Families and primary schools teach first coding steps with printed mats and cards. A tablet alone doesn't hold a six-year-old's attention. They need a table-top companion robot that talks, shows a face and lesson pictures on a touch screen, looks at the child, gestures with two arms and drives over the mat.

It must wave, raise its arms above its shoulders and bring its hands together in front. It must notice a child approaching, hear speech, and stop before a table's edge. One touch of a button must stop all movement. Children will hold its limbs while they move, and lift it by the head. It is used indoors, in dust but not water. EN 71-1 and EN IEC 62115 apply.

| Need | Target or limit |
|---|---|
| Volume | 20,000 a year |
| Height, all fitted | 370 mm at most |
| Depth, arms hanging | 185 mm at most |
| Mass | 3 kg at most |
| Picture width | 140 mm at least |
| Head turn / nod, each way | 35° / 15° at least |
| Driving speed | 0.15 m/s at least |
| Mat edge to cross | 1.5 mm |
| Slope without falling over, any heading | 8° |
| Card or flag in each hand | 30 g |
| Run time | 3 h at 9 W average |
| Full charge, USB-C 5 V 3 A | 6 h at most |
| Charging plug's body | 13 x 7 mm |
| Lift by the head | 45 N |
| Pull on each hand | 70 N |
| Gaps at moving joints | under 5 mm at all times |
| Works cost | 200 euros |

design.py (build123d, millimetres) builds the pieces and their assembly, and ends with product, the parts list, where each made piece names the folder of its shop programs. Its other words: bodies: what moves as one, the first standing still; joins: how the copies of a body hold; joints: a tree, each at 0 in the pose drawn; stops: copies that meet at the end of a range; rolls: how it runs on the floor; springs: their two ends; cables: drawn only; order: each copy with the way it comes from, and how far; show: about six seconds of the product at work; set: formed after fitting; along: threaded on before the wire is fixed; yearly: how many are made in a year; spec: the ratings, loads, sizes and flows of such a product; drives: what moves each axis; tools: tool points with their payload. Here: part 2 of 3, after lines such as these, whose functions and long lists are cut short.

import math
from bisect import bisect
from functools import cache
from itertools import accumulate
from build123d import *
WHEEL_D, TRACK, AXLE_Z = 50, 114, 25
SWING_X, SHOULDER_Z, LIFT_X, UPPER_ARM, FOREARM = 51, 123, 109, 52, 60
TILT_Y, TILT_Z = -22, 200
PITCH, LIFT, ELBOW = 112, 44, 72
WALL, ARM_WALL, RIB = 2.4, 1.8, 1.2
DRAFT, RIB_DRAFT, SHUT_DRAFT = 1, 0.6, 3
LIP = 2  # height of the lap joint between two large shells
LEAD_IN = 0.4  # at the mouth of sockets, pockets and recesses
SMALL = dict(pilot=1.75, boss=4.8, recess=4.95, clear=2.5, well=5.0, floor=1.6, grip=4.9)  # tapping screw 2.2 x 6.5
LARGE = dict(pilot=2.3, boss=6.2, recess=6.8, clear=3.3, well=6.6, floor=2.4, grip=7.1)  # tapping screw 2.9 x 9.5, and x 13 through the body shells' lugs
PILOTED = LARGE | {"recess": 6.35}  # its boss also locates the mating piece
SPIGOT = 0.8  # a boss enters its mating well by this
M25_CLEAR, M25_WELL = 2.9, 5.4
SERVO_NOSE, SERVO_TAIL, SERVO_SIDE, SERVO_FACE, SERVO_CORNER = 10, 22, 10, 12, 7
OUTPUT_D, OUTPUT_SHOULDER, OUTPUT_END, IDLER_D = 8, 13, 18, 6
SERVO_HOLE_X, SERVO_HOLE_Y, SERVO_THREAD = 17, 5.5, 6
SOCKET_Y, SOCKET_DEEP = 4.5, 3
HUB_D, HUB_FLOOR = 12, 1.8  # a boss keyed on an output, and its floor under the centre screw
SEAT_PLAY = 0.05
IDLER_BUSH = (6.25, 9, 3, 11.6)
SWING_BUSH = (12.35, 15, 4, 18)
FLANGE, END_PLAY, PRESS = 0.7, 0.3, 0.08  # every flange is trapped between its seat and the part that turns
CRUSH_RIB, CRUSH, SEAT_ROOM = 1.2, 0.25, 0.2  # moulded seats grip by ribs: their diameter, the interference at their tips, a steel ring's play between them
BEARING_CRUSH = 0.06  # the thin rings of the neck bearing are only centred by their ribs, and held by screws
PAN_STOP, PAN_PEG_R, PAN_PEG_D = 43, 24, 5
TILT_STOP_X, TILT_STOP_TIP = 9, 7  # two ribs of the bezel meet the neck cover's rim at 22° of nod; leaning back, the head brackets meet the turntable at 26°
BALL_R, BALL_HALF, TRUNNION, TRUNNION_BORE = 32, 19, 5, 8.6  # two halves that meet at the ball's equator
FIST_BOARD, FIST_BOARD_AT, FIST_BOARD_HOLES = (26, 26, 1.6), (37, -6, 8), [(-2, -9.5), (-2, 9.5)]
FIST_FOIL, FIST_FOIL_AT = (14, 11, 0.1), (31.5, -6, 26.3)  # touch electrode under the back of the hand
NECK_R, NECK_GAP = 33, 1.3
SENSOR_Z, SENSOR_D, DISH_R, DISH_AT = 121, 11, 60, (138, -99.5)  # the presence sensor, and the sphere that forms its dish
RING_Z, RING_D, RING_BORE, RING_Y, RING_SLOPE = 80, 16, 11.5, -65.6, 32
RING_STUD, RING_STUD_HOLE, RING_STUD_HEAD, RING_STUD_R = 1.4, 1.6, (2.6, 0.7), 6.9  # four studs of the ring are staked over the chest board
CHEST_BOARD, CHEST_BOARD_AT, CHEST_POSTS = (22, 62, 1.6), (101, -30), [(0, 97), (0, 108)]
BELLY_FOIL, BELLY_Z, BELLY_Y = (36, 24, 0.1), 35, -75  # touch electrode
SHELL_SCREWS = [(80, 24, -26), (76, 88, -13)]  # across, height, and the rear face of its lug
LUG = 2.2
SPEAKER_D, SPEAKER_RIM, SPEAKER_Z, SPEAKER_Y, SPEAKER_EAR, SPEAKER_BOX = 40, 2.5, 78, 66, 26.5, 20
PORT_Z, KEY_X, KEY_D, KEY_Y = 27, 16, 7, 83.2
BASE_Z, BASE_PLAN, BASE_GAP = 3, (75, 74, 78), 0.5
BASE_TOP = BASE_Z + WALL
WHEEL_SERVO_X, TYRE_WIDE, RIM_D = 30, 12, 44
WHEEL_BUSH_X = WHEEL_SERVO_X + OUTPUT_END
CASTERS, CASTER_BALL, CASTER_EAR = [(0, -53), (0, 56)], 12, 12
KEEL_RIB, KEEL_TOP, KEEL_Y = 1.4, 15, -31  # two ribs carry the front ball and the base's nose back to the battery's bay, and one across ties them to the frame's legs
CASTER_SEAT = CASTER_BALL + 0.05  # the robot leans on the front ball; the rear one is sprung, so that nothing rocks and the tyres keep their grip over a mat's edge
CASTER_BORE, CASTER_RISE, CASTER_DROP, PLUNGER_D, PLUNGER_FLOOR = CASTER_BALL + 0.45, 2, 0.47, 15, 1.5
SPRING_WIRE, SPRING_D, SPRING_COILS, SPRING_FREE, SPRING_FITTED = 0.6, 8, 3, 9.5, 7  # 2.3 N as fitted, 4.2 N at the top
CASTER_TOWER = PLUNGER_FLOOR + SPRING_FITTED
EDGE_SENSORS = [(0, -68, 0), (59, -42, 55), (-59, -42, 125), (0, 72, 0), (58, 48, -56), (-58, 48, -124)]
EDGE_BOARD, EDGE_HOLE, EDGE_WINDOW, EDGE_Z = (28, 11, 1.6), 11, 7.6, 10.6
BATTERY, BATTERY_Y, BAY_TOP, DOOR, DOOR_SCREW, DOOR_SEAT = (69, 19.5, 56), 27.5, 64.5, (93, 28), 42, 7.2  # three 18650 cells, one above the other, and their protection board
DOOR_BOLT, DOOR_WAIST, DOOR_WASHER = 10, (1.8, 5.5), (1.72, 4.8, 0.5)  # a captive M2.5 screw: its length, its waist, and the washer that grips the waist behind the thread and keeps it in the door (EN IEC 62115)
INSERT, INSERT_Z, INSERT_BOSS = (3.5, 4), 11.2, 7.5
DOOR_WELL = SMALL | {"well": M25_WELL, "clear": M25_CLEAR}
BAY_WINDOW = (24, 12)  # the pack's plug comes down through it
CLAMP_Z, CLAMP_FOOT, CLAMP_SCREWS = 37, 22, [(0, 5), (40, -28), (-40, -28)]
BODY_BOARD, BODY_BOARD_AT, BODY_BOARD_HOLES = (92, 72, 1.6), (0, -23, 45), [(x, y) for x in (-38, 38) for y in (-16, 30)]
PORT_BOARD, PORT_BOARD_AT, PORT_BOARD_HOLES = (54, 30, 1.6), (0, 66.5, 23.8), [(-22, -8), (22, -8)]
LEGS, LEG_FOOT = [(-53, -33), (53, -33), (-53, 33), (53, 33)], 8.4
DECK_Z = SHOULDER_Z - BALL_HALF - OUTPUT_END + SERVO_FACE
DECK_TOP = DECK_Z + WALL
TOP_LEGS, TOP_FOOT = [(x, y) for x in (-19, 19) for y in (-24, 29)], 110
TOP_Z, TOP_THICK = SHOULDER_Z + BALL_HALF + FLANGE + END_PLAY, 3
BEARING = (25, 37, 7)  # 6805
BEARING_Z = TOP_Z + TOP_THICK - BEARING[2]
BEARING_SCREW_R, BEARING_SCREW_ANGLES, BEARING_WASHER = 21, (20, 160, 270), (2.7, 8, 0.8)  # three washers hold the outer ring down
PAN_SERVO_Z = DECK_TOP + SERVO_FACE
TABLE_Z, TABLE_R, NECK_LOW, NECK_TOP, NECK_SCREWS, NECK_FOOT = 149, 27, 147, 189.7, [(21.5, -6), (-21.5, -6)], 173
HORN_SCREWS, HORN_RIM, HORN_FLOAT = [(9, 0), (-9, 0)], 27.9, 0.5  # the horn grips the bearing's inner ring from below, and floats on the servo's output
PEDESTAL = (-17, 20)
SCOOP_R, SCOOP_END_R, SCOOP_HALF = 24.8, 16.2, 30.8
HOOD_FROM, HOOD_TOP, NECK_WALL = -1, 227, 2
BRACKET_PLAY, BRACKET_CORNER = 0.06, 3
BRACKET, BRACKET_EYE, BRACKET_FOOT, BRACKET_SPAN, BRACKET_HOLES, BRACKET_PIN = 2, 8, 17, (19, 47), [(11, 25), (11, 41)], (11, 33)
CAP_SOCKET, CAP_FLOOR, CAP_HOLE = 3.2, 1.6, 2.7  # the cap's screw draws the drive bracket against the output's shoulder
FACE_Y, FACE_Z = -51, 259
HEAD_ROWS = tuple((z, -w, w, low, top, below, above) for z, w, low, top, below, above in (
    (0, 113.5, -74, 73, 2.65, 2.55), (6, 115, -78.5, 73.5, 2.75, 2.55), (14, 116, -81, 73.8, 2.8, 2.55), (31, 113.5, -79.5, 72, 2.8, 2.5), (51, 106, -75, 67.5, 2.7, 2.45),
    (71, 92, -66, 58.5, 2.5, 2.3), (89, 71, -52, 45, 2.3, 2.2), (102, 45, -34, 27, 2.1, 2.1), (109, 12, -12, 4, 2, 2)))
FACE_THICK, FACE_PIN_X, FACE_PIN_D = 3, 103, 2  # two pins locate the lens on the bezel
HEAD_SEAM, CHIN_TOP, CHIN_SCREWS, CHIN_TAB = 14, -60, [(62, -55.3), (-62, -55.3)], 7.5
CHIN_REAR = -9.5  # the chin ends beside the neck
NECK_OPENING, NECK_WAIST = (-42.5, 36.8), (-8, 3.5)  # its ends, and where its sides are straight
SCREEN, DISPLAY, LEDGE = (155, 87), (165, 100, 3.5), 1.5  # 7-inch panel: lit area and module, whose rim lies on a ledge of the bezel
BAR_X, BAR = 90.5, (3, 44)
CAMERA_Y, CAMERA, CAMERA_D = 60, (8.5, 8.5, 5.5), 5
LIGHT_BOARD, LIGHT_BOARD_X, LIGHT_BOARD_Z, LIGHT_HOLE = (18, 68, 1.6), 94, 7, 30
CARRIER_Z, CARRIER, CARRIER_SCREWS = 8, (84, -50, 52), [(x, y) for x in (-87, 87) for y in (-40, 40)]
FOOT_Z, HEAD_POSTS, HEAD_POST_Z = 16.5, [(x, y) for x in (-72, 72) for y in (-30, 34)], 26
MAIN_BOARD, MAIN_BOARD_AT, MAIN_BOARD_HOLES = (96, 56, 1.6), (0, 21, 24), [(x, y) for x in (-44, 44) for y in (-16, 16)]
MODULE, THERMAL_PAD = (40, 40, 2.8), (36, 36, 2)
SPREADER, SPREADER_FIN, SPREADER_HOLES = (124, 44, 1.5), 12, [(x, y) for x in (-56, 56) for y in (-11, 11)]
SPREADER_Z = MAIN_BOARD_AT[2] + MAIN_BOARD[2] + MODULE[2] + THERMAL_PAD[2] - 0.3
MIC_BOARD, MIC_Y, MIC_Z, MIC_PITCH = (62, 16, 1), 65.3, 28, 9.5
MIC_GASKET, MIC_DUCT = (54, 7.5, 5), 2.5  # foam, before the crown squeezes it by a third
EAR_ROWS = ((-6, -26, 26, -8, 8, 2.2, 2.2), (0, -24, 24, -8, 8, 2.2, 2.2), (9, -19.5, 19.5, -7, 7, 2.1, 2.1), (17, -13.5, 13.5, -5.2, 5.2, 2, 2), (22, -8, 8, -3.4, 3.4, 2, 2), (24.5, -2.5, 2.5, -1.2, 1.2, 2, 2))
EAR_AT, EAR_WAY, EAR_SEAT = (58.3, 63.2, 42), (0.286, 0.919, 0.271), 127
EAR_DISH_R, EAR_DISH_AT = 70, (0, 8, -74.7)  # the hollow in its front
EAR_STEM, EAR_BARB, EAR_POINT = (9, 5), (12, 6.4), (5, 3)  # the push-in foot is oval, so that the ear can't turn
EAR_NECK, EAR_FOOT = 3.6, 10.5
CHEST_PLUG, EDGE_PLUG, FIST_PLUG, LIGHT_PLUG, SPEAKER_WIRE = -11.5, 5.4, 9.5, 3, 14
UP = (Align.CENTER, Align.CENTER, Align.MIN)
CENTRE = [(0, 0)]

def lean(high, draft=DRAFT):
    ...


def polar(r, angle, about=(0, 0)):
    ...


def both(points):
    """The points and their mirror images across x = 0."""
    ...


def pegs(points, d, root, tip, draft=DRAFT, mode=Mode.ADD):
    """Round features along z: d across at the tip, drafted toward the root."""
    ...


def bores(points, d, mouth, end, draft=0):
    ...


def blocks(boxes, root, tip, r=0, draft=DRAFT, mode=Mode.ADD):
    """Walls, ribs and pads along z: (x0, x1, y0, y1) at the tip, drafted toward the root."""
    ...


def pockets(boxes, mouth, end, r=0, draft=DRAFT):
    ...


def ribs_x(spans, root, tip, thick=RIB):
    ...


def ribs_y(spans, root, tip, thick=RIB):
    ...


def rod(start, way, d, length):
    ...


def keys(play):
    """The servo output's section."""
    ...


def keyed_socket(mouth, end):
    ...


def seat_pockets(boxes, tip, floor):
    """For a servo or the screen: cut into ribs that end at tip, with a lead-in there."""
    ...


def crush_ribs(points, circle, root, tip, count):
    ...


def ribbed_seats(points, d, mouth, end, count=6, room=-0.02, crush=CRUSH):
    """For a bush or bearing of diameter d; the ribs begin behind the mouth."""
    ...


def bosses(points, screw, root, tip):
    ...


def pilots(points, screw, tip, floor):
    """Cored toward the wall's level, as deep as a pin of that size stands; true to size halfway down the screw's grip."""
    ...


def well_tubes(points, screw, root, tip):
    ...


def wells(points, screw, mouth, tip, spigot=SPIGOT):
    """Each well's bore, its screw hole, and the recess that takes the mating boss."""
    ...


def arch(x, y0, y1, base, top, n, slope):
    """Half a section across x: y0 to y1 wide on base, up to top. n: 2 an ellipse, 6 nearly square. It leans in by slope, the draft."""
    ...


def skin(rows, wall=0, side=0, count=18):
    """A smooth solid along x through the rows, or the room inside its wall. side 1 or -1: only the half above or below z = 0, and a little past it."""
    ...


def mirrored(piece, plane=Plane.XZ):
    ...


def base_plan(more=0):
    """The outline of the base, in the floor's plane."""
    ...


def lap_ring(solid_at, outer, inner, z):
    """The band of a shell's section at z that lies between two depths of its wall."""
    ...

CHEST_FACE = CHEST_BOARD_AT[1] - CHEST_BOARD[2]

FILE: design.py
REAR_WELL = LARGE | {"well": 6.2}


RING_STUDS = [polar(RING_STUD_R, 45 + 90 * k) for k in range(4)]


def chest_ring(staked):
    """A light pipe that stands on the chest board, over its two lights; its face is flush with the belly."""
    length, (head_d, head_high) = CHEST_FACE - RING_Y, RING_STUD_HEAD
    behind = length + CHEST_BOARD[2]
    with BuildPart() as pipe:
        pegs(CENTRE, RING_D - 0.65, -8, length, RIB_DRAFT)
        bores(CENTRE, RING_BORE - 0.1, length, -8, RIB_DRAFT)
        split(bisect_by=Plane.XY.rotated((RING_SLOPE, 0, 0)))
        pockets([(-RING_D, RING_D, -1.15, 1.15)], length + 1, 3.6, draft=RIB_DRAFT)
        pockets([(-2, 2, -RING_D, RING_D)], length + 1, length - 1.4)
        pegs(RING_STUDS, RING_STUD, length, behind if staked else behind + head_high * (head_d / RING_STUD) ** 2, 0)
        if staked:
            pegs(RING_STUDS, head_d, behind, behind + head_high, 0)
    return pipe.part


def make_chest_ring():
    return chest_ring(True)


def make_speaker_box():
    """z from its rim, away from the speaker."""
    ears = both([(SPEAKER_EAR, 0)])
    with BuildPart() as box:
        with BuildSketch():
            SlotCenterToCenter(2 * SPEAKER_EAR, 8)
        extrude(amount=SMALL["floor"])
        pegs(CENTRE, SPEAKER_D + 1.4, 0, SPEAKER_BOX)
        fillet(box.faces().sort_by(Axis.Z)[-1].edges(), 3)
        bores(CENTRE, SPEAKER_D - 2.6, 0, SPEAKER_BOX - 2, DRAFT)
        bores(ears, SMALL["clear"], 0, 3)
        bores([(SPEAKER_WIRE, 0)], 2.6, SPEAKER_BOX, 10)
    return box.part


def make_power_key():
    with BuildPart() as key:
        pegs(CENTRE, KEY_D + 3, -1, 0, 0)
        pegs(CENTRE, KEY_D - 0.1, 0, 3.8)
        fillet(key.faces().sort_by(Axis.Z)[-1].edges(), 1)
    return key.part


# ======== Base and frames: z from the floor
def shifted(points, by):
    return [(x + by[0], y + by[1]) for x, y in points]


CASTER_SCREWS = [(x + s * CASTER_EAR, y) for x, y in CASTERS for s in (1, -1)]
EDGE_SCREWS = [polar(s * EDGE_HOLE, angle, (x, y)) for x, y, angle in EDGE_SENSORS for s in (1, -1)]
DOOR_SCREWS = both([(DOOR_SCREW, BATTERY_Y)])
WHEEL_SERVO_BAYS = [(s * (WHEEL_SERVO_X - SERVO_FACE - SEAT_PLAY), s * (WHEEL_SERVO_X + SERVO_FACE + SEAT_PLAY), -SERVO_TAIL - SEAT_PLAY, SERVO_NOSE + SEAT_PLAY) for s in (1, -1)]
WHEEL_BEARERS = [(s * (WHEEL_BUSH_X - 3.2), s * (WHEEL_BUSH_X - 0.2), -10.5, 10.5) for s in (1, -1)]


def around(size, at, more=0):
    return at[0] - size[0] / 2 - more, at[0] + size[0] / 2 + more, at[1] - size[1] / 2 - more, at[1] + size[1] / 2 + more


def lug_holes(x, z, lug):
    return [rod((s * x, lug + 3, z), (0, -1, 0), LARGE["clear"], 150) for s in (1, -1)]


def wheel_bush_seat():
    return [rod((s * (WHEEL_BUSH_X - 5), 0, AXLE_Z), (s, 0, 0), SWING_BUSH[1] + PRESS + 0.02, 6) for s in (1, -1)]


LUG_KNEE = BASE_TOP + 3


def lug_outline(s):
    x, z, _ = SHELL_SCREWS[0]
    return [(s * u, v) for u, v in ((x - 14.5, LUG_KNEE), (x - 7.5, LUG_KNEE), (x + 4.8, z - 4), (x + 4.5, z + 4.5), (x - 14, z + 4.5))]


def base_lug(s):
    """A web that stands on the base's edge and reaches out over the shell's curve to its screw."""
    x, z, lug = SHELL_SCREWS[0]
    with BuildPart() as web:
        blocks([(s * (x - 14.5), s * x, lug - LUG - 2, lug + 2)], BASE_TOP - 1, LUG_KNEE, draft=0)
        extrude(base_plan(), z, dir=(0, 0, 1), mode=Mode.INTERSECT)
        with BuildSketch(Plane.XZ.offset(-lug - 2)):
            Polygon(*lug_outline(s)[::s], align=None)
        extrude(amount=LUG + 4)
        blocks([(-100, 100, lug - LUG + 0.05, lug - 0.05)], 0, z + 5, draft=RIB_DRAFT, mode=Mode.INTERSECT)
    return web.part


def make_base():
    battery = (0, BATTERY_Y)
    with BuildPart() as cradles:
        ribs_y([(s * (WHEEL_SERVO_X + x), -SERVO_TAIL - 3.5, SERVO_NOSE + 5) for s in (1, -1) for x in (-9, 10)], BASE_TOP - 1, AXLE_Z - 4.5, 1.4)
        ribs_x([(s * (WHEEL_SERVO_X - 15), s * (WHEEL_SERVO_X + 14.5), -16) for s in (1, -1)], BASE_TOP - 1, AXLE_Z - 4.5, 1.4)
        seat_pockets(WHEEL_SERVO_BAYS, AXLE_Z - 4.5, AXLE_Z - SERVO_SIDE)
        blocks(WHEEL_BEARERS, BASE_TOP - 1, AXLE_Z, draft=RIB_DRAFT)
        add(wheel_bush_seat(), mode=Mode.SUBTRACT)
    with BuildPart() as keel:
        reach, nose = LEGS[1][0] - LARGE["well"] / 2 - 1, EDGE_SENSORS[0][1]
        ribs_y([(s * CASTER_EAR, nose, BATTERY_Y - BATTERY[1] / 2 - 1) for s in (1, -1)], BASE_TOP - 1, KEEL_TOP, KEEL_RIB)
        ribs_x([(-reach, reach, KEEL_Y)], BASE_TOP - 1, KEEL_TOP, KEEL_RIB)
        pockets([(-reach, reach, nose - 1, CASTERS[0][1] + 4.5)], KEEL_TOP + 1, EDGE_Z - 0.5)  # under the cup's ears and the front eye's board
    with BuildPart() as base:
        extrude(Pos(0, 0, BASE_Z) * base_plan(), WALL, dir=(0, 0, 1))
        blocks([around(DOOR, battery, 2.2)], BASE_Z + 1, DOOR_SEAT + WALL, 5)
        blocks([around(BATTERY, battery, 2.4)], BASE_Z + 1, BAY_TOP + WALL, 3)
        add([cradles.part, keel.part, base_lug(1), base_lug(-1)])
        pegs(LEGS, LARGE["well"] + 4, BASE_Z + 1, LEG_FOOT + 2)
        bosses(CLAMP_SCREWS, LARGE, BASE_Z + 1, CLAMP_FOOT)
        bosses(CASTER_SCREWS, SMALL, BASE_Z + 1, CASTER_SEAT)
        bosses(EDGE_SCREWS, SMALL, BASE_Z + 1, EDGE_Z)
        bosses(shifted(PORT_BOARD_HOLES, PORT_BOARD_AT), SMALL, BASE_Z + 1, PORT_BOARD_AT[2])
        pegs(DOOR_SCREWS, INSERT_BOSS, DOOR_SEAT + 1, INSERT_Z + INSERT[1] + 3, RIB_DRAFT)
        blocks([(s * (BATTERY[0] / 2 + 1), s * DOOR_SCREW, BATTERY_Y - 2.5, BATTERY_Y + 2.5) for s in (1, -1)], DOOR_SEAT + 1, INSERT_Z + INSERT[1] + 3, draft=RIB_DRAFT)
        pockets([around(DOOR, battery, 0.4)], BASE_Z - 1, DOOR_SEAT, 3)
        pockets([around(BATTERY, battery, 0.3)], BASE_Z, BAY_TOP, 1)
        pockets([around(BAY_WINDOW, battery)], BAY_TOP + 3, BAY_TOP - 1, 2)
        pockets([(s * (WHEEL_BUSH_X + 0.7), s * (TRACK + TYRE_WIDE + 2) / 2, -17.5, 17.5) for s in (1, -1)], BASE_Z - 1, BASE_TOP + 0.1, 1)
        with Locations(*[Location((x, y), angle) for x, y, angle in EDGE_SENSORS]):
            pockets([around((EDGE_WINDOW, EDGE_WINDOW), (0, 0))], BASE_Z - 1, BASE_TOP + 0.1, 0.5)
        bores(CASTERS, CASTER_BALL - 1, BASE_TOP, BASE_Z, 17)
        bores(LEGS, LARGE["well"], BASE_Z, LEG_FOOT - LARGE["floor"], DRAFT)
        bores(LEGS, LARGE["recess"], LEG_FOOT + 2, LEG_FOOT)
        bores(LEGS, LARGE["clear"], BASE_Z, LEG_FOOT)
        pilots(CLAMP_SCREWS, LARGE, CLAMP_FOOT, BASE_TOP)
        pilots(CASTER_SCREWS, SMALL, CASTER_SEAT, BASE_TOP - 0.6)
        pilots(EDGE_SCREWS, SMALL, EDGE_Z, BASE_TOP - 0.6)
        pilots(shifted(PORT_BOARD_HOLES, PORT_BOARD_AT), SMALL, PORT_BOARD_AT[2], BASE_TOP)
        bores(DOOR_SCREWS, DOOR_WASHER[1] + 0.3, DOOR_SEAT, INSERT_Z, RIB_DRAFT)
        bores(DOOR_SCREWS, INSERT[0], DOOR_SEAT, INSERT_Z + INSERT[1] + 1.5)
        add(lug_holes(*SHELL_SCREWS[0]), mode=Mode.SUBTRACT)
    return base.part


def make_battery_cover():
    screws, seat = both([(DOOR_SCREW, 0)]), DOOR_SEAT - BASE_Z
    with BuildPart() as cover:
        blocks([around(DOOR, (0, 0), -0.1)], 0, seat, 3)
        pockets([around((2 * DOOR_SCREW - 9, DOOR[1] - 3.4), (0, 0))], seat, 2, 1.5)
        pockets([(s * (DOOR_SCREW - 6), s * (DOOR[0] / 2 - 1.7), t * 4.2, t * (DOOR[1] / 2 - 1.7)) for s in (1, -1) for t in (1, -1)], seat, 2, 1.5)
        wells(screws, DOOR_WELL, 0, seat, 0)
    return cover.part


PAD_CORNER = 3


def pad(size, r=PAD_CORNER):
    with BuildPart() as piece:
        with BuildSketch():
            RectangleRounded(*size[:2], r)
        extrude(amount=size[2])
    return piece.part


BATTERY_PAD, DISPLAY_PAD = (60, 16, 5), (150, 6.5, 4)  # foam, before it is squeezed


def make_battery_pad():
    return pad(BATTERY_PAD)


def make_belly_electrode():
    return pad(BELLY_FOIL)


def make_fist_electrode():
    return pad(FIST_FOIL)


def caster_cup(bore, tower):
    """z from under its ears; the bore ends at the tower's height."""
    ears = both([(CASTER_EAR, 0)])
    with BuildPart() as cup:
        with BuildSketch():
            SlotCenterToCenter(2 * CASTER_EAR, 7)
            Circle(bore / 2 + 2)
        extrude(amount=SMALL["floor"])
        pegs(CENTRE, bore + 3, 0, BASE_TOP + 0.3 - CASTER_SEAT)
        if tower:
            pegs(CENTRE, bore + 3, 1, tower + SMALL["floor"], RIB_DRAFT)
        bores(CENTRE, bore, -CASTER_BALL, tower, RIB_DRAFT)
        if tower:
            pegs(CENTRE, SPRING_D - 2 * SPRING_WIRE - 0.5, tower, tower - 1)
        bores(ears, SMALL["clear"], 0, 3)
    return cup.part


def make_caster_cup():
    return caster_cup(CASTER_BORE, 0)


def make_sprung_caster_cup():
    return caster_cup(PLUNGER_D + 0.2, CASTER_TOWER)


def make_caster_plunger():
    """The rear ball's cup, which slides in its tower; a sleeve round the spring stops it."""
    high, low = CASTER_TOWER - CASTER_RISE, BASE_TOP + CASTER_DROP + 0.05 - CASTER_SEAT
    with BuildPart() as plunger:
        pegs(CENTRE, PLUNGER_D, low, PLUNGER_FLOOR, RIB_DRAFT)
        chamfer(plunger.faces().sort_by(Axis.Z)[-1].edges(), LEAD_IN)
        pegs(CENTRE, SPRING_D + 3, PLUNGER_FLOOR, high)
        bores(CENTRE, SPRING_D + 0.5, high, PLUNGER_FLOOR, DRAFT)
        bores(CENTRE, CASTER_BORE, low, 0, RIB_DRAFT)
    return plunger.part


def make_caster_spring():
    return ring(SPRING_D - 2 * SPRING_WIRE, SPRING_D, SPRING_FITTED)


def make_drive_clamp():
    posts, top = shifted(BODY_BOARD_HOLES, BODY_BOARD_AT), CLAMP_Z + WALL
    with BuildPart() as clamp:
        with BuildSketch(Plane.XY.offset(CLAMP_Z)):
            with Locations((0, -15.5)):
                RectangleRounded(92, 56, 5)
            RectangleRounded(2 * WHEEL_BUSH_X + 0.4, 25, 2)
        extrude(amount=WALL)
        ribs_y([(s * (WHEEL_SERVO_X + x), -SERVO_TAIL, SERVO_NOSE) for s in (1, -1) for x in (-9, 10)], CLAMP_Z + 1, AXLE_Z + SERVO_SIDE, 1.4)
        blocks(WHEEL_BEARERS, CLAMP_Z + 1, AXLE_Z, draft=RIB_DRAFT)
        well_tubes(CLAMP_SCREWS, LARGE, CLAMP_Z + 1, CLAMP_FOOT - SPIGOT)
        bosses(posts, SMALL, top - 1, BODY_BOARD_AT[2])
        add(wheel_bush_seat(), mode=Mode.SUBTRACT)
        wells(CLAMP_SCREWS, LARGE, top + 0.1, CLAMP_FOOT - SPIGOT)
        pilots(posts, SMALL, BODY_BOARD_AT[2], CLAMP_Z + 1)
        pockets([(-14, 14, -34, -8)], CLAMP_Z - 1, top + 1, 4)
    return clamp.part


TYRE_Z = (TRACK - TYRE_WIDE) / 2 - WHEEL_SERVO_X - OUTPUT_SHOULDER


def make_wheel_hub():
    """z outward from the output's shoulder."""
    socket, end = OUTPUT_END - OUTPUT_SHOULDER, TYRE_Z + TYRE_WIDE
    with BuildPart() as hub:
        pegs(CENTRE, RIM_D, TYRE_Z, end, RIB_DRAFT)
        bores(CENTRE, RIM_D - 4, end, TYRE_Z, DRAFT)
        with BuildPart():
            with PolarLocations(0, 6):
                blocks([(5.5, RIM_D / 2 - 1, -RIB / 2, RIB / 2)], TYRE_Z - 1, TYRE_Z + 7)
            pegs(CENTRE, HUB_D + 1, TYRE_Z - 1, TYRE_Z + 7.5)
        pegs(CENTRE, RIM_D + 2, TYRE_Z - 2, TYRE_Z, 0)
        pegs(CENTRE, HUB_D, TYRE_Z - 2, 0, RIB_DRAFT)
        chamfer(hub.faces().sort_by(Axis.Z)[0].edges(), 0.4)
        bores(CENTRE, HUB_D - 2.5, end, socket + HUB_FLOOR, DRAFT)
        keyed_socket(0, socket)
        bores(CENTRE, M25_CLEAR, 0, end)
    return hub.part


def make_tyre():
    with BuildPart() as tyre:
        with BuildSketch(Plane.XZ):
            with BuildLine():
                low, high = (WHEEL_D / 2 - 1, TYRE_Z), (WHEEL_D / 2 - 1, TYRE_Z + TYRE_WIDE)
                Polyline(low, (RIM_D / 2 + lean(TYRE_WIDE, RIB_DRAFT), low[1]), (RIM_D / 2, high[1]), high)
                ThreePointArc(high, (WHEEL_D / 2, TYRE_Z + TYRE_WIDE / 2), low)
            make_face()
        revolve(axis=Axis.Z)
    return tyre.part


SWING_AXES = both([(SWING_X, 0)])
SWING_SCREWS = both([(SWING_X - SERVO_HOLE_X, s * SERVO_HOLE_Y) for s in (1, -1)])
PAN_SCREWS = both([(SERVO_HOLE_Y, SERVO_HOLE_X)])
LEG_BORE, LEG_TIP = 6.6, LEG_FOOT + 9


def make_lower_frame():
    x, z, lug = SHELL_SCREWS[1]
    (front_x, front_y), (rear_x, rear_y) = LEGS[1], LEGS[3]
    collar = SHOULDER_Z - BALL_HALF - FLANGE - END_PLAY
    with BuildPart() as cradles:
        ribs_y([(s * front_x, front_y + 4, -SERVO_SIDE - SEAT_PLAY - 0.1) for s in (1, -1)] + [(s * (rear_x - 2), SERVO_SIDE + SEAT_PLAY + 0.1, rear_y - 4) for s in (1, -1)], DECK_Z + 1, DECK_Z - 10, 1.6)
        ribs_x([(-rear_x + 4, rear_x - 4, rear_y)], DECK_Z + 1, DECK_Z - 10, 1.6)
        ribs_x([(-x - 4.5, x + 4.5, lug - LUG / 2)], DECK_TOP, z - 4.5, LUG - 0.1)
    with BuildPart() as frame:
        with BuildSketch(Plane.XY.offset(DECK_Z)) as deck:
            half = [(front_x - 14, -27.5), (front_x - 5, front_y - 7.2), (front_x + 7.2, front_y - 7.2), (SWING_X + 13, -18), (rear_x + 7.2, rear_y + 7.2)]
            Polygon(*half, *[(-u, v) for u, v in half[::-1]], align=None)
            fillet(deck.vertices(), 6.5)
        extrude(amount=WALL)
        add(cradles.part)
        pegs(LEGS, LEG_BORE + 4, DECK_Z + 1, LEG_TIP)
        bosses(LEGS, LARGE, LEG_TIP, LEG_FOOT)
        pegs(SWING_AXES, SWING_BUSH[1] + 4, DECK_Z + 1, collar)
        bosses(TOP_LEGS, LARGE, DECK_Z + 1, TOP_FOOT)
        bores(LEGS, LEG_BORE, DECK_TOP, LEG_TIP + WALL, DRAFT)
        pilots(LEGS, LARGE, LEG_FOOT, LEG_TIP + 3)
        pilots(TOP_LEGS, LARGE, TOP_FOOT, DECK_Z + 1.6)
        ribbed_seats(SWING_AXES, SWING_BUSH[1] + PRESS, collar, DECK_Z)
        bores(SWING_SCREWS + PAN_SCREWS, M25_CLEAR, DECK_Z, DECK_TOP)
        bores(CENTRE, IDLER_D + 0.6, DECK_Z, DECK_TOP)  # the pan servo is centred by its horn before its screws are tightened
        pockets([(-9, 9, 24, 30.5)], DECK_Z - 1, DECK_TOP + 1, 3)
        add(lug_holes(x, z, lug), mode=Mode.SUBTRACT)
    return frame.part


BEARING_SCREWS = [polar(BEARING_SCREW_R, angle) for angle in BEARING_SCREW_ANGLES]


def make_upper_frame():
    top = TOP_Z + TOP_THICK
    (x, front), (_, rear) = TOP_LEGS[2], TOP_LEGS[3]
    with BuildPart() as frame:
        with BuildSketch(Plane.XY.offset(TOP_Z)):
            SlotCenterToCenter(2 * SWING_X, SWING_BUSH[1] + 6)
            with Locations((0, (front + rear) / 2)):
                RectangleRounded(2 * x + 12, rear - front + 12, 6)
        extrude(amount=TOP_THICK)
        pegs(CENTRE, BEARING[1] + 4.6, TOP_Z + 1, BEARING_Z - WALL)
        pegs(SWING_AXES, SWING_BUSH[1] + 4, TOP_Z + 1, TOP_Z + SWING_BUSH[2])
        well_tubes(TOP_LEGS, LARGE, TOP_Z + 1, TOP_FOOT - SPIGOT)
        bosses(BEARING_SCREWS, SMALL, TOP_Z + 1, BEARING_Z - 1)
        ribbed_seats(CENTRE, BEARING[1], top, BEARING_Z, 12, SEAT_ROOM, BEARING_CRUSH)
        pilots(BEARING_SCREWS, SMALL, top, BEARING_Z + 0.2)
        bores(CENTRE, BEARING[1] - 3.5, top, TOP_FOOT)
        bores(CENTRE, BEARING[1] + SEAT_ROOM, top, top - 0.4, 45)
        with BuildSketch(Plane.XY.offset(TOP_Z)):
            SlotArc(Edge.make_circle(PAN_PEG_R, start_angle=90 - PAN_STOP, end_angle=90 + PAN_STOP), PAN_PEG_D + 0.8)
        extrude(amount=TOP_THICK, mode=Mode.SUBTRACT)
        ribbed_seats(SWING_AXES, SWING_BUSH[1] + PRESS, TOP_Z, TOP_Z + SWING_BUSH[2])
        wells(TOP_LEGS[::3], PILOTED, top + 0.1, TOP_FOOT - SPIGOT)  # two opposite legs locate the frame
        wells(TOP_LEGS[1:3], LARGE, top + 0.1, TOP_FOOT - SPIGOT)
    return frame.part


# ======== Neck
TILT_HOLES = [(TILT_Y + SERVO_HOLE_X, TILT_Z + s * SERVO_HOLE_Y) for s in (1, -1)]
HORN_HUB, HORN_Z = PAN_SERVO_Z + OUTPUT_SHOULDER + HORN_FLOAT, PAN_SERVO_Z + OUTPUT_END + HORN_FLOAT
HORN_TOP = HORN_Z + SMALL["floor"] + SPIGOT


def tilt_holes(s):
    return [rod((s * (SERVO_FACE - 1), y, z), (s, 0, 0), M25_CLEAR, 100) for y, z in TILT_HOLES]


def make_turntable():
    top, outside, tail = TILT_Z - SERVO_SIDE - 0.5, SERVO_FACE + WALL, TILT_Y + SERVO_TAIL
    front, rear = TILT_HOLES[0][0] - 5, TILT_HOLES[0][0] + 9
    with BuildPart() as tower:
        blocks([(-outside, outside, *PEDESTAL)], TABLE_Z + 1, top, 2, RIB_DRAFT)
        blocks([(-outside + 0.2, outside - 0.2, front, rear)], top, TILT_Z + SERVO_SIDE, draft=RIB_DRAFT)
        pockets([(-SERVO_FACE + 0.4, SERVO_FACE - 0.4, PEDESTAL[0] + 2.4, PEDESTAL[1] - 2.4)], TILT_Z + SERVO_SIDE + 1, TABLE_Z + WALL, draft=RIB_DRAFT)
        ribs_x([(s * (SERVO_FACE - 1.4), s * (SERVO_FACE + 1), tail + 0.9) for s in (1, -1)], TABLE_Z + 1, TILT_Z + SERVO_SIDE - 1)  # the tilt servo slides in against these
        with Locations(*[Location((s * (SERVO_FACE - 0.5), front - 0.5, top), 45) for s in (1, -1)]):
            pockets([(-1.2, 1.2, -1.2, 1.2)], 2 * SERVO_SIDE + 1, 0)
    with BuildPart() as table:
        pegs(CENTRE, 2 * TABLE_R, TABLE_Z, TABLE_Z + WALL, 0)
        pegs(CENTRE, BEARING[0] + 3.4, TABLE_Z, TOP_Z + TOP_THICK)
        pegs(CENTRE, BEARING[0] - 2 * SEAT_ROOM, TABLE_Z, BEARING_Z + 0.8, RIB_DRAFT)
        crush_ribs(CENTRE, BEARING[0] + BEARING_CRUSH - CRUSH_RIB, TABLE_Z, BEARING_Z + 1.2, 12)
        pegs(CENTRE, BEARING[0] - 1, BEARING_Z + 0.8, BEARING_Z + 0.1, 21)
        pegs([(0, PAN_PEG_R)], PAN_PEG_D, TABLE_Z, TOP_Z + 0.2)
        add(tower.part)
        bosses(NECK_SCREWS, SMALL, TABLE_Z + 1, NECK_FOOT)
        bores(CENTRE, BEARING[0] - 5.4, TABLE_Z + WALL, BEARING_Z, DRAFT)
        bosses(HORN_SCREWS, SMALL, BEARING_Z + 5, HORN_TOP - SPIGOT)
        pilots(HORN_SCREWS, SMALL, HORN_TOP - SPIGOT, BEARING_Z + 3.4)
        pilots(NECK_SCREWS, SMALL, NECK_FOOT, TABLE_Z + 1.6)
        add(tilt_holes(1) + tilt_holes(-1), mode=Mode.SUBTRACT)
    return table.part


NECK_WINDOW = (-6, 6, HUB_D / 2 + 0.3, BEARING[0])  # the harness enters the journal here


def make_pan_horn():
    with BuildPart() as horn:
        pegs(CENTRE, HORN_RIM, HORN_Z, BEARING_Z - 0.05)
        bores(CENTRE, HORN_RIM - 3.8, BEARING_Z, HORN_TOP, DRAFT)
        pockets([NECK_WINDOW], BEARING_Z, HORN_HUB)
        pegs(CENTRE, HUB_D, HORN_Z, HORN_HUB)
        keyed_socket(HORN_HUB, HORN_Z)
        wells(HORN_SCREWS, SMALL, HORN_HUB, HORN_TOP)
    return horn.part


def neck_dome(wall):
    """The neck's outside, which narrows both ways from the tilt axis's level; with wall, the room inside it."""
    r, reach, past = NECK_R - wall * 1.1, NECK_R - TILT_Y - wall, wall / 2
    foot, rise = r + lean(TILT_Z - NECK_LOW, RIB_DRAFT) * (1 if wall else -1), HOOD_TOP + past - TILT_Z
    crest = (r - reach + math.sqrt(reach ** 2 - rise ** 2), HOOD_TOP + past)
    with BuildPart() as dome:
        with BuildSketch(Plane.XZ):
            with BuildLine():
                Polyline(crest, (0, crest[1]), (0, NECK_LOW - past), (foot, NECK_LOW - past), (r, TILT_Z))
                TangentArc((r, TILT_Z), crest, tangent=(-lean(1), 1))
            make_face()
        revolve(axis=Axis.Z)
    return dome.part


def scoop(wall):
    """It runs on from under the tilt axis into the neck's sides."""
    half, end, rear = SCOOP_HALF - wall, SCOOP_END_R - wall / 2, NECK_SCREWS[0][1] - 4.5 if wall else 0
    with BuildSketch(Plane.XZ.offset(-TILT_Y)) as section:
        with BuildLine():
            ThreePointArc((-half, TILT_Z - end), (0, TILT_Z - SCOOP_R + wall), (half, TILT_Z - end))
            Polyline((half, TILT_Z - end), (half + 0.5, TILT_Z - 5), (-half - 0.5, TILT_Z - 5), (-half, TILT_Z - end))
        make_face()
    with BuildPart() as trough:
        revolve(section.sketch, Axis((0, TILT_Y, TILT_Z), (-1, 0, 0)), 80)
        extrude(section.sketch, rear - TILT_Y, (0, 1, 0))
    return trough.part


def over_neck(lower=0):
    """The cover is open above this: level in front, and rising toward the rear of the hood."""
    with BuildPart() as room:
        with BuildSketch(Plane.YZ):
            Polygon((-60, NECK_TOP - lower), (HOOD_FROM, NECK_TOP - lower), (NECK_R - 9, HOOD_TOP - lower), (NECK_R - 9, HOOD_TOP + 9), (-60, HOOD_TOP + 9), align=None)
        extrude(amount=50, both=True)
    return room.part


def make_neck_cover():
    y = NECK_SCREWS[0][1]
    with BuildPart() as ears:
        blocks([(s * (SERVO_FACE + WALL + 0.4), s * 40, y - 4.5, y + 4.5) for s in (1, -1)], NECK_TOP - NECK_WALL, NECK_TOP, draft=0)
        well_tubes(NECK_SCREWS, SMALL, NECK_TOP - 1, NECK_FOOT - SPIGOT)
        add(neck_dome(NECK_WALL / 2), mode=Mode.INTERSECT)
    with BuildPart() as cover:
        add([neck_dome(0), scoop(0)])
        add([neck_dome(NECK_WALL), scoop(NECK_WALL), over_neck()], mode=Mode.SUBTRACT)
        add(ears.part)
        wells(NECK_SCREWS, SMALL, NECK_TOP + 1, NECK_FOOT - SPIGOT)
    return cover.part


BRACKET_FACE = FACE_Y + FOOT_Z - TILT_Y
BRACKET_BEND = BRACKET_FACE + 2 * BRACKET  # inner radius: one thickness
BRACKET_CHEEK = [(BRACKET_BEND, BRACKET_SPAN[1]), (BRACKET_BEND, BRACKET_SPAN[0]), (BRACKET_BEND + 3, BRACKET_SPAN[0], 1.5), (-BRACKET_EYE - 1, -BRACKET_EYE, 8),
                 (BRACKET_EYE + 3, -BRACKET_EYE, 8), (BRACKET_BEND + 8, BRACKET_SPAN[1], 4)]  # x, y, corner radius


def tilt_bracket(drives):
    """x rearward from the tilt axis, y up; the foot is bent toward +z."""
    low, high = BRACKET_SPAN
    with BuildPart() as bracket:
        with BuildSketch() as cheek:
            Polygon(*[corner[:2] for corner in BRACKET_CHEEK], align=None)
            for x, y, r in (corner for corner in BRACKET_CHEEK if len(corner) > 2):
                fillet(cheek.vertices().sort_by_distance((x, y))[0], r)
            add(keys(BRACKET_PLAY), mode=Mode.SUBTRACT) if drives else Circle(IDLER_BUSH[1] / 2, mode=Mode.SUBTRACT)
        extrude(amount=BRACKET)
        with BuildSketch(Plane.XZ.offset(-low)):
            with Locations((BRACKET_BEND, 2 * BRACKET)):
                Circle(2 * BRACKET)
                Circle(BRACKET, mode=Mode.SUBTRACT)
                Rectangle(3 * BRACKET, 3 * BRACKET, align=Align.MAX, mode=Mode.INTERSECT)
            with Locations((BRACKET_FACE, 2 * BRACKET)):
                Rectangle(BRACKET, BRACKET_FOOT - 2 * BRACKET, align=Align.MIN)
        extrude(amount=low - high)
        fillet(bracket.faces().sort_by(Axis.Z)[-1].edges().filter_by(Axis.X), BRACKET_CORNER)
        add([rod((BRACKET_FACE, y, z), (1, 0, 0), LARGE["clear"], BRACKET) for z, y in (*BRACKET_HOLES, BRACKET_PIN)], mode=Mode.SUBTRACT)
    return bracket.part


def make_drive_bracket():
    return tilt_bracket(True)


def make_idler_bracket():
    return mirrored(tilt_bracket(False), Plane.XY)


def make_tilt_cap():
    """z outward from the drive bracket."""
    with BuildPart() as cap:
        pegs(CENTRE, HUB_D, 0, CAP_SOCKET + CAP_FLOOR, 0)
        extrude(keys(BRACKET_PLAY), CAP_SOCKET, mode=Mode.SUBTRACT)
        bores(CENTRE, CAP_HOLE, 0, CAP_SOCKET + CAP_FLOOR)
    return cap.part


# ======== Head: origin in the middle of the face, y up, z rearward
HEAD = Plane((0, FACE_Y, FACE_Z), (-1, 0, 0), (0, 1, 0))
ALONG_Z = Plane((0, 0, 0), (0, 0, 1), (0, 1, 0))
BARS = [around(BAR, (s * BAR_X, 0), 0.1) for s in (1, -1)]
LIGHT_SCREWS = both([(BAR_X, s * LIGHT_HOLE) for s in (1, -1)])


def head(wall):
    return ALONG_Z * skin(HEAD_ROWS, wall, 0, 20)


def neck_opening():
    """In the head's coordinates: it follows the neck's scoop in front and its hood behind."""
    (front, rear), (start, end), half = NECK_OPENING, NECK_WAIST, NECK_R + NECK_GAP
    with BuildSketch() as plan:
        with BuildLine():
            ThreePointArc((-half, start), (0, front - 0.5), (half, start))
            Line((half, start), (half - 0.2, end))
            EllipticalCenterArc((0, end), half - 0.2, rear - end, start_angle=0, arc_size=180)
            Line((0.2 - half, end), (-half, start))
        make_face()
    sections = [Pos(0, 0, z) * scale(plan.sketch, grow, about=(0, 0, 0)).wire() for z, grow in ((FACE_Z - 85, 1.005), (FACE_Z - 42, 0.99))]
    return HEAD.location.inverse() * Solid.make_loft(sections, ruled=True)


def below_chin_line(more, mouth, end):
    with BuildPart() as cut:
        blocks([(-130, 130, -100, CHIN_TOP + more)], mouth, end)
    return cut.part


BEZEL_CHIN, SHELL_CHIN = (0.1, 20, -1), (-0.7, 10, CHIN_REAR - FACE_Y + 0.7)
FACE_PINS = both([(FACE_PIN_X, 0)])


def make_face_lens():
    _, _, half, low, top, below, above = HEAD_ROWS[0]
    with BuildPart() as lens:
        sections = [Wire([arch(-z, -half + edge, half - edge, (low + top) / 2, end, n, 0) for end, n in ((top - edge, above), (low + edge, below))])
                    for z, edge in ((0, 0), (FACE_THICK * 0.4, 0.4), (FACE_THICK * 0.8, 1.6), (FACE_THICK, 3.5))]
        add(ALONG_Z * Solid.make_loft(sections))
        pegs(FACE_PINS, FACE_PIN_D, 0, WALL - 0.2)
        pockets([around(SCREEN, (0, 0), 0.15)], 1, -FACE_THICK, 0.5)
        pockets(BARS, 1, -FACE_THICK, 1.5)
        bores([(0, CAMERA_Y)], CAMERA_D + 0.3, 1, -FACE_THICK, DRAFT)
    return lens.part

def make_head_bezel():
    camera = (0, CAMERA_Y)
    with BuildPart() as bezel:
        add(head(0))
        add(head(WALL), mode=Mode.SUBTRACT)
        split(bisect_by=Plane.XY.offset(HEAD_SEAM), keep=Keep.BOTTOM)
        extrude(lap_ring(head, WALL / 2 + 0.1, WALL - 0.08, HEAD_SEAM - 0.5), LIP + 0.5, dir=(0, 0, 1))
        add(below_chin_line(*BEZEL_CHIN), mode=Mode.SUBTRACT)
        blocks([around(DISPLAY, (0, 0), 1.6)], 1, LEDGE + DISPLAY[2] + 0.5, 2)
        blocks([around(CAMERA, camera, 1.4)], 1, WALL + 3)
        ribs_y([(s * TILT_STOP_X, CHIN_TOP - 0.2, -DISPLAY[1] / 2 - 1) for s in (1, -1)], 1, TILT_STOP_TIP)
        bosses(CARRIER_SCREWS, LARGE, 1, CARRIER_Z)
        bosses(LIGHT_SCREWS, SMALL, 1, LIGHT_BOARD_Z)
        bosses(CHIN_SCREWS, SMALL, 1, CHIN_TAB)
        seat_pockets([around(DISPLAY, (0, 0), 0.2)], LEDGE + DISPLAY[2] + 0.5, LEDGE)
        pockets([around(SCREEN, (0, 0), 0.3)], 6, -1, 0.5)
        bores(FACE_PINS[:1], FACE_PIN_D + 0.15, -1, WALL + 1)
        pockets([around((FACE_PIN_D + 1, FACE_PIN_D + 0.15), FACE_PINS[1])], -1, WALL + 1, 1, 0)
        pockets([around(CAMERA, camera, 0.1)], 6, WALL)
        pockets(BARS, WALL + 1, -1, 1.5)
        bores([camera], CAMERA_D + 0.3, WALL + 1, -1, DRAFT)
        pilots(CARRIER_SCREWS, LARGE, CARRIER_Z, -1)
        pilots(LIGHT_SCREWS, SMALL, LIGHT_BOARD_Z, 1)
        pilots(CHIN_SCREWS, SMALL, CHIN_TAB, 1)
    return bezel.part


EARS = [Plane((s * EAR_AT[0], *EAR_AT[1:]), x_dir=Vector(0, 0, -1).cross(Vector(s * EAR_WAY[0], *EAR_WAY[1:])), z_dir=(s * EAR_WAY[0], *EAR_WAY[1:])) for s in (1, -1)]
MICROPHONES = [(k - 2.5) * MIC_PITCH for k in range(6)]
VENTS = [around((w, 2.2), (0, y)) for y, w in ((-16, 36), (-10, 48), (-4, 52), (2, 48), (8, 36))]


def ear_holes():
    with BuildPart() as holes:
        with BuildSketch(*[Plane(at.from_local_coords((0, 0, -1.6)) - Vector(0, 4, 0), (1, 0, 0), (0, 1, 0)) for at in EARS]):
            Ellipse(*[size / 2 + 0.1 for size in EAR_STEM])
        extrude(amount=25)
    return holes.solids()


def microphone_holes():
    return [rod((x, MIC_Y + 2, MIC_Z), (0, 1, 0), 1.5, 12) for x in MICROPHONES]


def make_head_shell():
    with BuildPart() as inside:
        well_tubes(HEAD_POSTS, LARGE, 100, HEAD_POST_Z - SPIGOT)
        ribs_y([(x, MIC_Y - 2, 80) for x in (-19, 19)], 80, MIC_Z + MIC_BOARD[1] / 2 + 0.2)
        add(head(WALL / 2), mode=Mode.INTERSECT)
    with BuildPart() as shell:
        add(head(0))
        add(head(WALL), mode=Mode.SUBTRACT)
        split(bisect_by=Plane.XY.offset(HEAD_SEAM))
        extrude(lap_ring(head, WALL / 2, WALL + 1, HEAD_SEAM - 0.5), LIP + 0.7, dir=(0, 0, 1), mode=Mode.SUBTRACT)
        add(inside.part)
        add([below_chin_line(*SHELL_CHIN), neck_opening(), *ear_holes(), *microphone_holes()], mode=Mode.SUBTRACT)
        wells(HEAD_POSTS, LARGE, 100, HEAD_POST_Z - SPIGOT)
        pockets(VENTS, 112, 98, 1)
    return shell.part


CHIN = Location((0, 0, FACE_Z + CHIN_TOP - 0.9))  # the chin is drawn upright, from its top edge
HEAD_TO_CHIN = CHIN.inverse() * HEAD.location


def chin_holes():
    return [HEAD_TO_CHIN * rod((x, y, CHIN_TAB - 1), (0, 0, 1), SMALL["clear"], 140) for x, y in CHIN_SCREWS]


def make_chin():
    front = FACE_Y + CHIN_TAB
    with BuildPart() as tabs:
        blocks([(x - 5, x + 5, front + 0.04, front + SMALL["floor"]) for x, _ in CHIN_SCREWS], -30, CHIN_SCREWS[0][1] - CHIN_TOP + 4.5, draft=RIB_DRAFT)
        ribs_y([(x + s * 4.2, front + 1, front + 12) for x, _ in CHIN_SCREWS for s in (1, -1)], -30, 2)
        add(HEAD_TO_CHIN * head(WALL / 2), mode=Mode.INTERSECT)
    with BuildPart() as room:
        add(HEAD_TO_CHIN * head(WALL))
        blocks([(-130, 130, FACE_Y + WALL + 1.1, 100)], 1, -30, mode=Mode.INTERSECT)
    with BuildPart() as chin:
        add(HEAD_TO_CHIN * head(0))
        add(room.part, mode=Mode.SUBTRACT)
        blocks([(-130, 130, FACE_Y + 1, CHIN_REAR)], 0, -30, mode=Mode.INTERSECT)  # set back, so that its gate's stub clears the lens
        add(tabs.part)
        add([HEAD_TO_CHIN * neck_opening(), *chin_holes()], mode=Mode.SUBTRACT)
    return chin.part


def make_ear():
    """y up from the crown, z rearward."""
    with BuildPart() as ear:
        add([Rot(0, 0, 90) * skin(EAR_ROWS, 0, 0, 12)])
        add([rod((0, -EAR_SEAT, -20), (0, 0, 1), 2 * EAR_SEAT, 40), Solid.make_sphere(EAR_DISH_R, Plane(EAR_DISH_AT, (0, 0, -1), (1, 0, 0)))], mode=Mode.SUBTRACT)
        with BuildSketch(Plane.XZ.offset(-1)):
            Ellipse(EAR_STEM[0] / 2, EAR_STEM[1] / 2)
        extrude(amount=EAR_NECK + 1)
        for depth, (wide, thick) in ((EAR_NECK, EAR_BARB), (EAR_FOOT, EAR_POINT)):
            with BuildSketch(Plane.XZ.offset(depth)):
                Ellipse(wide / 2, thick / 2)
        loft()
    return ear.part


def make_face_light_guide():
    """z rearward from the face lens's back."""
    with BuildPart() as guide:
        blocks([around(BAR, (0, 0), -0.08)], WALL, -FACE_THICK, 1.4, RIB_DRAFT)
        blocks([around(BAR, (0, 0), 1.5)], WALL, WALL + 1.2, 1.5)
        blocks([around((BAR[0], 1.6), (0, s * BAR[1] / 2)) for s in (1, -1)], WALL + 1, LIGHT_BOARD_Z)
    return guide.part


BRACKET_SCREWS = both([(OUTPUT_SHOULDER + z, TILT_Z + y - FACE_Z) for z, y in BRACKET_HOLES])
MAIN_POSTS, SPREADER_POSTS = shifted(MAIN_BOARD_HOLES, MAIN_BOARD_AT), shifted(SPREADER_HOLES, MAIN_BOARD_AT)
BRACKET_PINS = both([(OUTPUT_SHOULDER + BRACKET_PIN[0], TILT_Z + BRACKET_PIN[1] - FACE_Z)])


def make_display_carrier():
    half, low, high = CARRIER
    back, arm = CARRIER_Z + WALL, MIC_BOARD[0] / 2
    with BuildPart() as carrier:
        with BuildSketch(Plane.XY.offset(CARRIER_Z)):
            with Locations((0, (low + high) / 2)):
                RectangleRounded(2 * half, high - low, 5)
            with Locations(*[(0, y) for _, y in CARRIER_SCREWS[:2]]):
                SlotCenterToCenter(2 * CARRIER_SCREWS[2][0], 9)
            with Locations((0, high)):
                RectangleRounded(2 * arm + 6, 2 * (MIC_Y + 2.8 - high), 1)
        extrude(amount=WALL)
        ribs_x([(-half + 3, half - 3, y) for y in (low + 2, high - 1)], back - 1, back + 6, 1.5)
        ribs_y([(s * (half - 3.75), low + 2, high - 1) for s in (1, -1)] + [(x, low + 2, high - 1) for x, _ in BRACKET_SCREWS[:2]], back - 1, back + 5, 1.5)
        bosses(BRACKET_SCREWS, LARGE, back - 1, FOOT_Z)
        pegs(BRACKET_PINS, LARGE["clear"] - 0.2, back - 1, FOOT_Z + BRACKET + 0.5, RIB_DRAFT)
        pegs(BRACKET_PINS, LARGE["clear"] - 1.2, FOOT_Z + BRACKET + 0.5, FOOT_Z + BRACKET + 2, 18)
        bosses(HEAD_POSTS, LARGE, back - 1, HEAD_POST_Z)
        bosses(MAIN_POSTS, SMALL, back - 1, MAIN_BOARD_AT[2])
        bosses(SPREADER_POSTS, SMALL, back - 1, SPREADER_Z)
        blocks([(s * (arm - 1.6), s * (arm + 1.7), MIC_Y - 1.6, MIC_Y + MIC_BOARD[2] + 1.1) for s in (1, -1)], back - 1, MIC_Z + 3, draft=RIB_DRAFT)
        ribs_y([(0, MIC_Y - 6, MIC_Y + 0.5)], back - 1, MIC_Z + 3)
        pockets([(-arm - 0.1, arm + 0.1, MIC_Y - 0.02, MIC_Y + MIC_BOARD[2] + 0.2)], MIC_Z + MIC_BOARD[1], MIC_Z - MIC_BOARD[1] / 2, draft=RIB_DRAFT)
        pockets([(6, 18, high + 2, high + 6)] + [(s * 29, s * 64, -38, -14) for s in (1, -1)], back + 0.1, CARRIER_Z - 1, 1.5)
        bores(CARRIER_SCREWS, LARGE["clear"], CARRIER_Z, back)
        pilots(BRACKET_SCREWS, LARGE, FOOT_Z, CARRIER_Z - 1)
        pilots(HEAD_POSTS, LARGE, HEAD_POST_Z, CARRIER_Z + 1.6)
        pilots(MAIN_POSTS, SMALL, MAIN_BOARD_AT[2], CARRIER_Z + 1.6)
        pilots(SPREADER_POSTS, SMALL, SPREADER_Z, CARRIER_Z + 1.6)
    return carrier.part


def make_display_pad():
    return pad(DISPLAY_PAD)


def make_microphone_gasket():
    """It ducts each microphone to its hole, and keeps the servos' noise out."""
    with BuildPart() as gasket:
        add(pad(MIC_GASKET))
        bores([(x, 0) for x in MICROPHONES], MIC_DUCT, 0, MIC_GASKET[2])
    return gasket.part


def make_thermal_pad():
    return pad(THERMAL_PAD)


def make_heat_spreader():
    """A channel: its two fins are bent away from the module, at an inner radius of one thickness."""
    length, wide, thick = SPREADER
    with BuildPart() as spreader:
        with BuildSketch(Plane.YZ):
            with Locations((0, SPREADER_FIN)):
                RectangleRounded(wide, 2 * SPREADER_FIN, 2 * thick)
                RectangleRounded(wide - 2 * thick, 2 * (SPREADER_FIN - thick), thick, mode=Mode.SUBTRACT)
                Rectangle(2 * wide, 2 * SPREADER_FIN, align=(Align.CENTER, Align.MIN), mode=Mode.SUBTRACT)
        extrude(amount=length / 2, both=True)
        bores(SPREADER_HOLES, SMALL["clear"], 0, thick)
    return spreader.part


# ======== Circuit boards, bare
def board(size, holes=(), r=2):
    with BuildPart() as piece:
        add(pad(size, r))
        if holes:
            bores(holes, SMALL["clear"], 0, size[2])
    return piece.part


CHEST_HOLES = [(x, y - CHEST_BOARD_AT[0]) for x, y in CHEST_POSTS]
CHEST_STUD_HOLES = shifted(RING_STUDS, (0, RING_Z - CHEST_BOARD_AT[0]))
EDGE_HOLES = both([(EDGE_HOLE, 0)])
LIGHT_HOLES = [(BAR_X - LIGHT_BOARD_X, s * LIGHT_HOLE) for s in (1, -1)]


def make_body_board():
    return board(BODY_BOARD, BODY_BOARD_HOLES)


def make_main_board():
    return board(MAIN_BOARD, MAIN_BOARD_HOLES)


def make_port_board():
    return board(PORT_BOARD, PORT_BOARD_HOLES)


def make_chest_board():
    with BuildPart() as piece:
        add(board(CHEST_BOARD, CHEST_HOLES))
        bores(CHEST_STUD_HOLES, RING_STUD_HOLE, 0, CHEST_BOARD[2])
    return piece.part


def make_edge_sensor_board():
    return board(EDGE_BOARD, EDGE_HOLES)


def make_fist_board():
    return board(FIST_BOARD, FIST_BOARD_HOLES, 4)


def make_face_light_board():
    return board(LIGHT_BOARD, LIGHT_HOLES)


def make_microphone_board():
    return board(MIC_BOARD, r=1)


# ======== Bought units
SERVO_HOLES = [(-SERVO_HOLE_X, s * SERVO_HOLE_Y) for s in (1, -1)]


def make_servo():
    """The case: three parts held by long screws, two chain sockets in its tail, an idler stub opposite the output."""
    with BuildPart() as case:
        with BuildSketch() as plan:
            with Locations(((SERVO_NOSE - SERVO_TAIL) / 2, 0)):
                Rectangle(SERVO_NOSE + SERVO_TAIL, 2 * SERVO_SIDE)
            fillet(plan.vertices().group_by(Axis.X)[-1], SERVO_CORNER)
            fillet(plan.vertices().group_by(Axis.X)[0], 1.5)
        extrude(amount=SERVO_FACE, both=True)
        with BuildSketch(Plane.XY.offset(-7), Plane.XY.offset(4)):
            add(plan.sketch_local)
            add(offset(plan.sketch_local, -0.3, mode=Mode.PRIVATE), mode=Mode.SUBTRACT)
        extrude(amount=0.3, mode=Mode.SUBTRACT)
        pegs(CENTRE, IDLER_D, -SERVO_FACE, -OUTPUT_END, 0)
        chamfer(case.faces().sort_by(Axis.Z)[0].edges(), 0.4)
        bores(CENTRE, OUTPUT_D + 0.1, SERVO_FACE, 6)
        for s in (1, -1):
            bores(SERVO_HOLES, 2.5, s * SERVO_FACE, s * (SERVO_FACE - SERVO_THREAD))
        bores([(x, s * 7) for x in (-11, 3) for s in (1, -1)], 3, -SERVO_FACE, 0.6 - SERVO_FACE)
        with Locations(*[(-SERVO_TAIL, s * SOCKET_Y, 0) for s in (1, -1)]):
            Box(2 * SOCKET_DEEP, 7.5, 4, mode=Mode.SUBTRACT)
    return case.part


def make_servo_output():
    with BuildPart() as output:
        pegs(CENTRE, OUTPUT_D, 6.05, OUTPUT_SHOULDER, 0)
        extrude(Pos(0, 0, OUTPUT_SHOULDER) * keys(0), OUTPUT_END - OUTPUT_SHOULDER)
        chamfer(output.faces().sort_by(Axis.Z)[-1].edges(), 0.3)
        bores(CENTRE, 2.5, OUTPUT_END, OUTPUT_END - SERVO_THREAD)
    return output.part


def screw(d, length, head_d, head_high, point):
    with BuildPart() as piece:
        with BuildSketch(Plane.XZ):
            Polygon((0, -length), (point[0], -length), (d / 2, point[1] - length), (d / 2, 0), (head_d / 2, 0), (head_d / 2, head_high / 2), (head_d / 3, head_high), (0, head_high), align=None)
        revolve(axis=Axis.Z)
        pockets([(-a, a, -b, b) for a, b in ((d / 2, 0.25), (0.25, d / 2))], head_high + 0.1, head_high / 3, draft=0)
    return piece.part


def make_small_screw():
    return screw(2.2, 6.5, 4.2, 1.83, (0.2, 1.76))


def make_large_screw():
    return screw(2.9, 9.5, 5.5, 2.41, (0.3, 2.32))


def make_long_screw():
    return screw(2.9, 13, 5.5, 2.41, (0.3, 2.32))


def make_servo_screw():
    """Bought with a locking patch on its thread."""
    return screw(2.5, 6, 5, 2.1, (0.95, 0.3))


def ring(bore, outside, wide):
    with BuildPart() as piece:
        pegs(CENTRE, outside, 0, wide, 0)
        bores(CENTRE, bore, 0, wide)
    return piece.part


def make_door_screw():
    waist_d, waist_long = DOOR_WAIST
    with BuildPart() as piece:
        add(screw(2.5, DOOR_BOLT, 5, 2.1, (0.95, 0.3)))
        add(Pos(0, 0, -waist_long) * ring(waist_d, 3, waist_long), mode=Mode.SUBTRACT)
    return piece.part


def make_door_washer():
    return ring(*DOOR_WASHER)


def make_door_insert():
    with BuildPart() as piece:
        pegs(CENTRE, INSERT[0], 0, -INSERT[1], 0)
        bores(CENTRE, 2.5, 0, -INSERT[1])
    return piece.part


def make_bearing_washer():
    return ring(*BEARING_WASHER)


def make_neck_bearing_inner():
    return ring(BEARING[0], 28.8, BEARING[2])


def make_neck_bearing_outer():
    return ring(29, BEARING[1], BEARING[2])


def make_caster_ball():
    with BuildPart() as piece:
        Sphere(CASTER_BALL / 2)
    return piece.part


def make_battery():
    """Three 18650 cells in a sleeve."""
    with BuildPart() as pack:
        with BuildSketch(Plane.YZ):
            SlotOverall(BATTERY[2], BATTERY[1], rotation=90)
        extrude(amount=BATTERY[0] / 2, both=True)
    return pack.part


def make_speaker():
    """z from its front rim toward the magnet."""
    with BuildPart() as speaker:
        with BuildSketch(Plane.XZ):
            Polygon((0, 4), (6, 5), (17, 0), (SPEAKER_D / 2, 0), (SPEAKER_D / 2, SPEAKER_RIM), (17.5, SPEAKER_RIM), (12, 9), (12, 17), (0, 17), align=None)
        revolve(axis=Axis.Z)
    return speaker.part


def make_touch_screen():
    with BuildPart() as screen:
        add(Pos(0, 0, LEDGE) * pad(DISPLAY, 0.5))
        blocks([around(SCREEN, (0, 0))], LEDGE, -FACE_THICK, 0.5, 0)
    return screen.part


def make_camera():
    with BuildPart() as camera:
        Box(*CAMERA, align=UP)
        pegs(CENTRE, CAMERA_D, 0, -WALL - FACE_THICK + 0.3, 0)
    return camera.part


def make_presence_sensor():
    """A pyroelectric can under its Fresnel dome."""
    with BuildPart() as sensor:
        pegs(CENTRE, SENSOR_D, 0, 13.5, 0)
        fillet(sensor.faces().sort_by(Axis.Z)[-1].edges(), SENSOR_D / 2 - 0.5)
    return sensor.part


def make_computer_module():
    return pad(MODULE, 1)


AERIAL, AERIAL_AT = (12, 36, 0.3), (-72, 2)


def make_aerial():
    return pad(AERIAL, 1)


# ======== Where everything stands. The robot's left is +x.
SIDES = {"left": 1, "right": -1}
X, Y, Z = Vector(1, 0, 0), Vector(0, 1, 0), Vector(0, 0, 1)


def arm_frames(s):
    pitch, lift, elbow = map(math.radians, (PITCH, LIFT, ELBOW))
    out, plumb, front = X * s, -Y * math.sin(pitch) - Z * math.cos(pitch), Z * math.sin(pitch) - Y * math.cos(pitch)
    along, across = plumb * math.cos(lift) + out * math.sin(lift), out * math.cos(lift) - plumb * math.sin(lift)
    centre = Vector(s * LIFT_X, 0, SHOULDER_Z)
    return {"shoulder": Plane((s * SWING_X, 0, SHOULDER_Z), out, Z), "fork": Plane(centre, out, front), "upper arm": Plane(centre, along, across),
            "forearm": Plane(centre + along * UPPER_ARM, along * math.cos(elbow) + front * math.sin(elbow), across)}


ARMS = {side: arm_frames(s) for side, s in SIDES.items()}
WHEELS = {side: Plane((s * (WHEEL_SERVO_X + OUTPUT_SHOULDER), 0, AXLE_Z), Y, X * s) for side, s in SIDES.items()}
FLOOR = Plane.XY


def spot(side, link, x, y, z):
    """A point of an arm's link; the left upper arm and forearm are mirror images."""
    return ARMS[side][link].from_local_coords((x, -y if side == "left" and "arm" in link else y, z))


def seats(frame, points, z, way=1):
    """Places on a frame's level z, pointing along its z or against it."""
    return [Plane(frame.from_local_coords((x, y, z)), frame.x_dir, frame.z_dir * way) for x, y in points]


def link_seats(side, link, points, z, way=1):
    return [Plane(spot(side, link, x, y, z), ARMS[side][link].x_dir, ARMS[side][link].z_dir * way) for x, y in points]


# Joint servos by joint: the case's frame, the output's x, the body that carries the case, and the one that carries the output
TILT_AXIS = Vector(0, TILT_Y, TILT_Z)
SERVOS = {"pan": (Plane(Z * PAN_SERVO_Z, -Y, Z), X, "torso", "neck"), "tilt": (Plane(TILT_AXIS, -Y, X), Y, "neck", "head")}
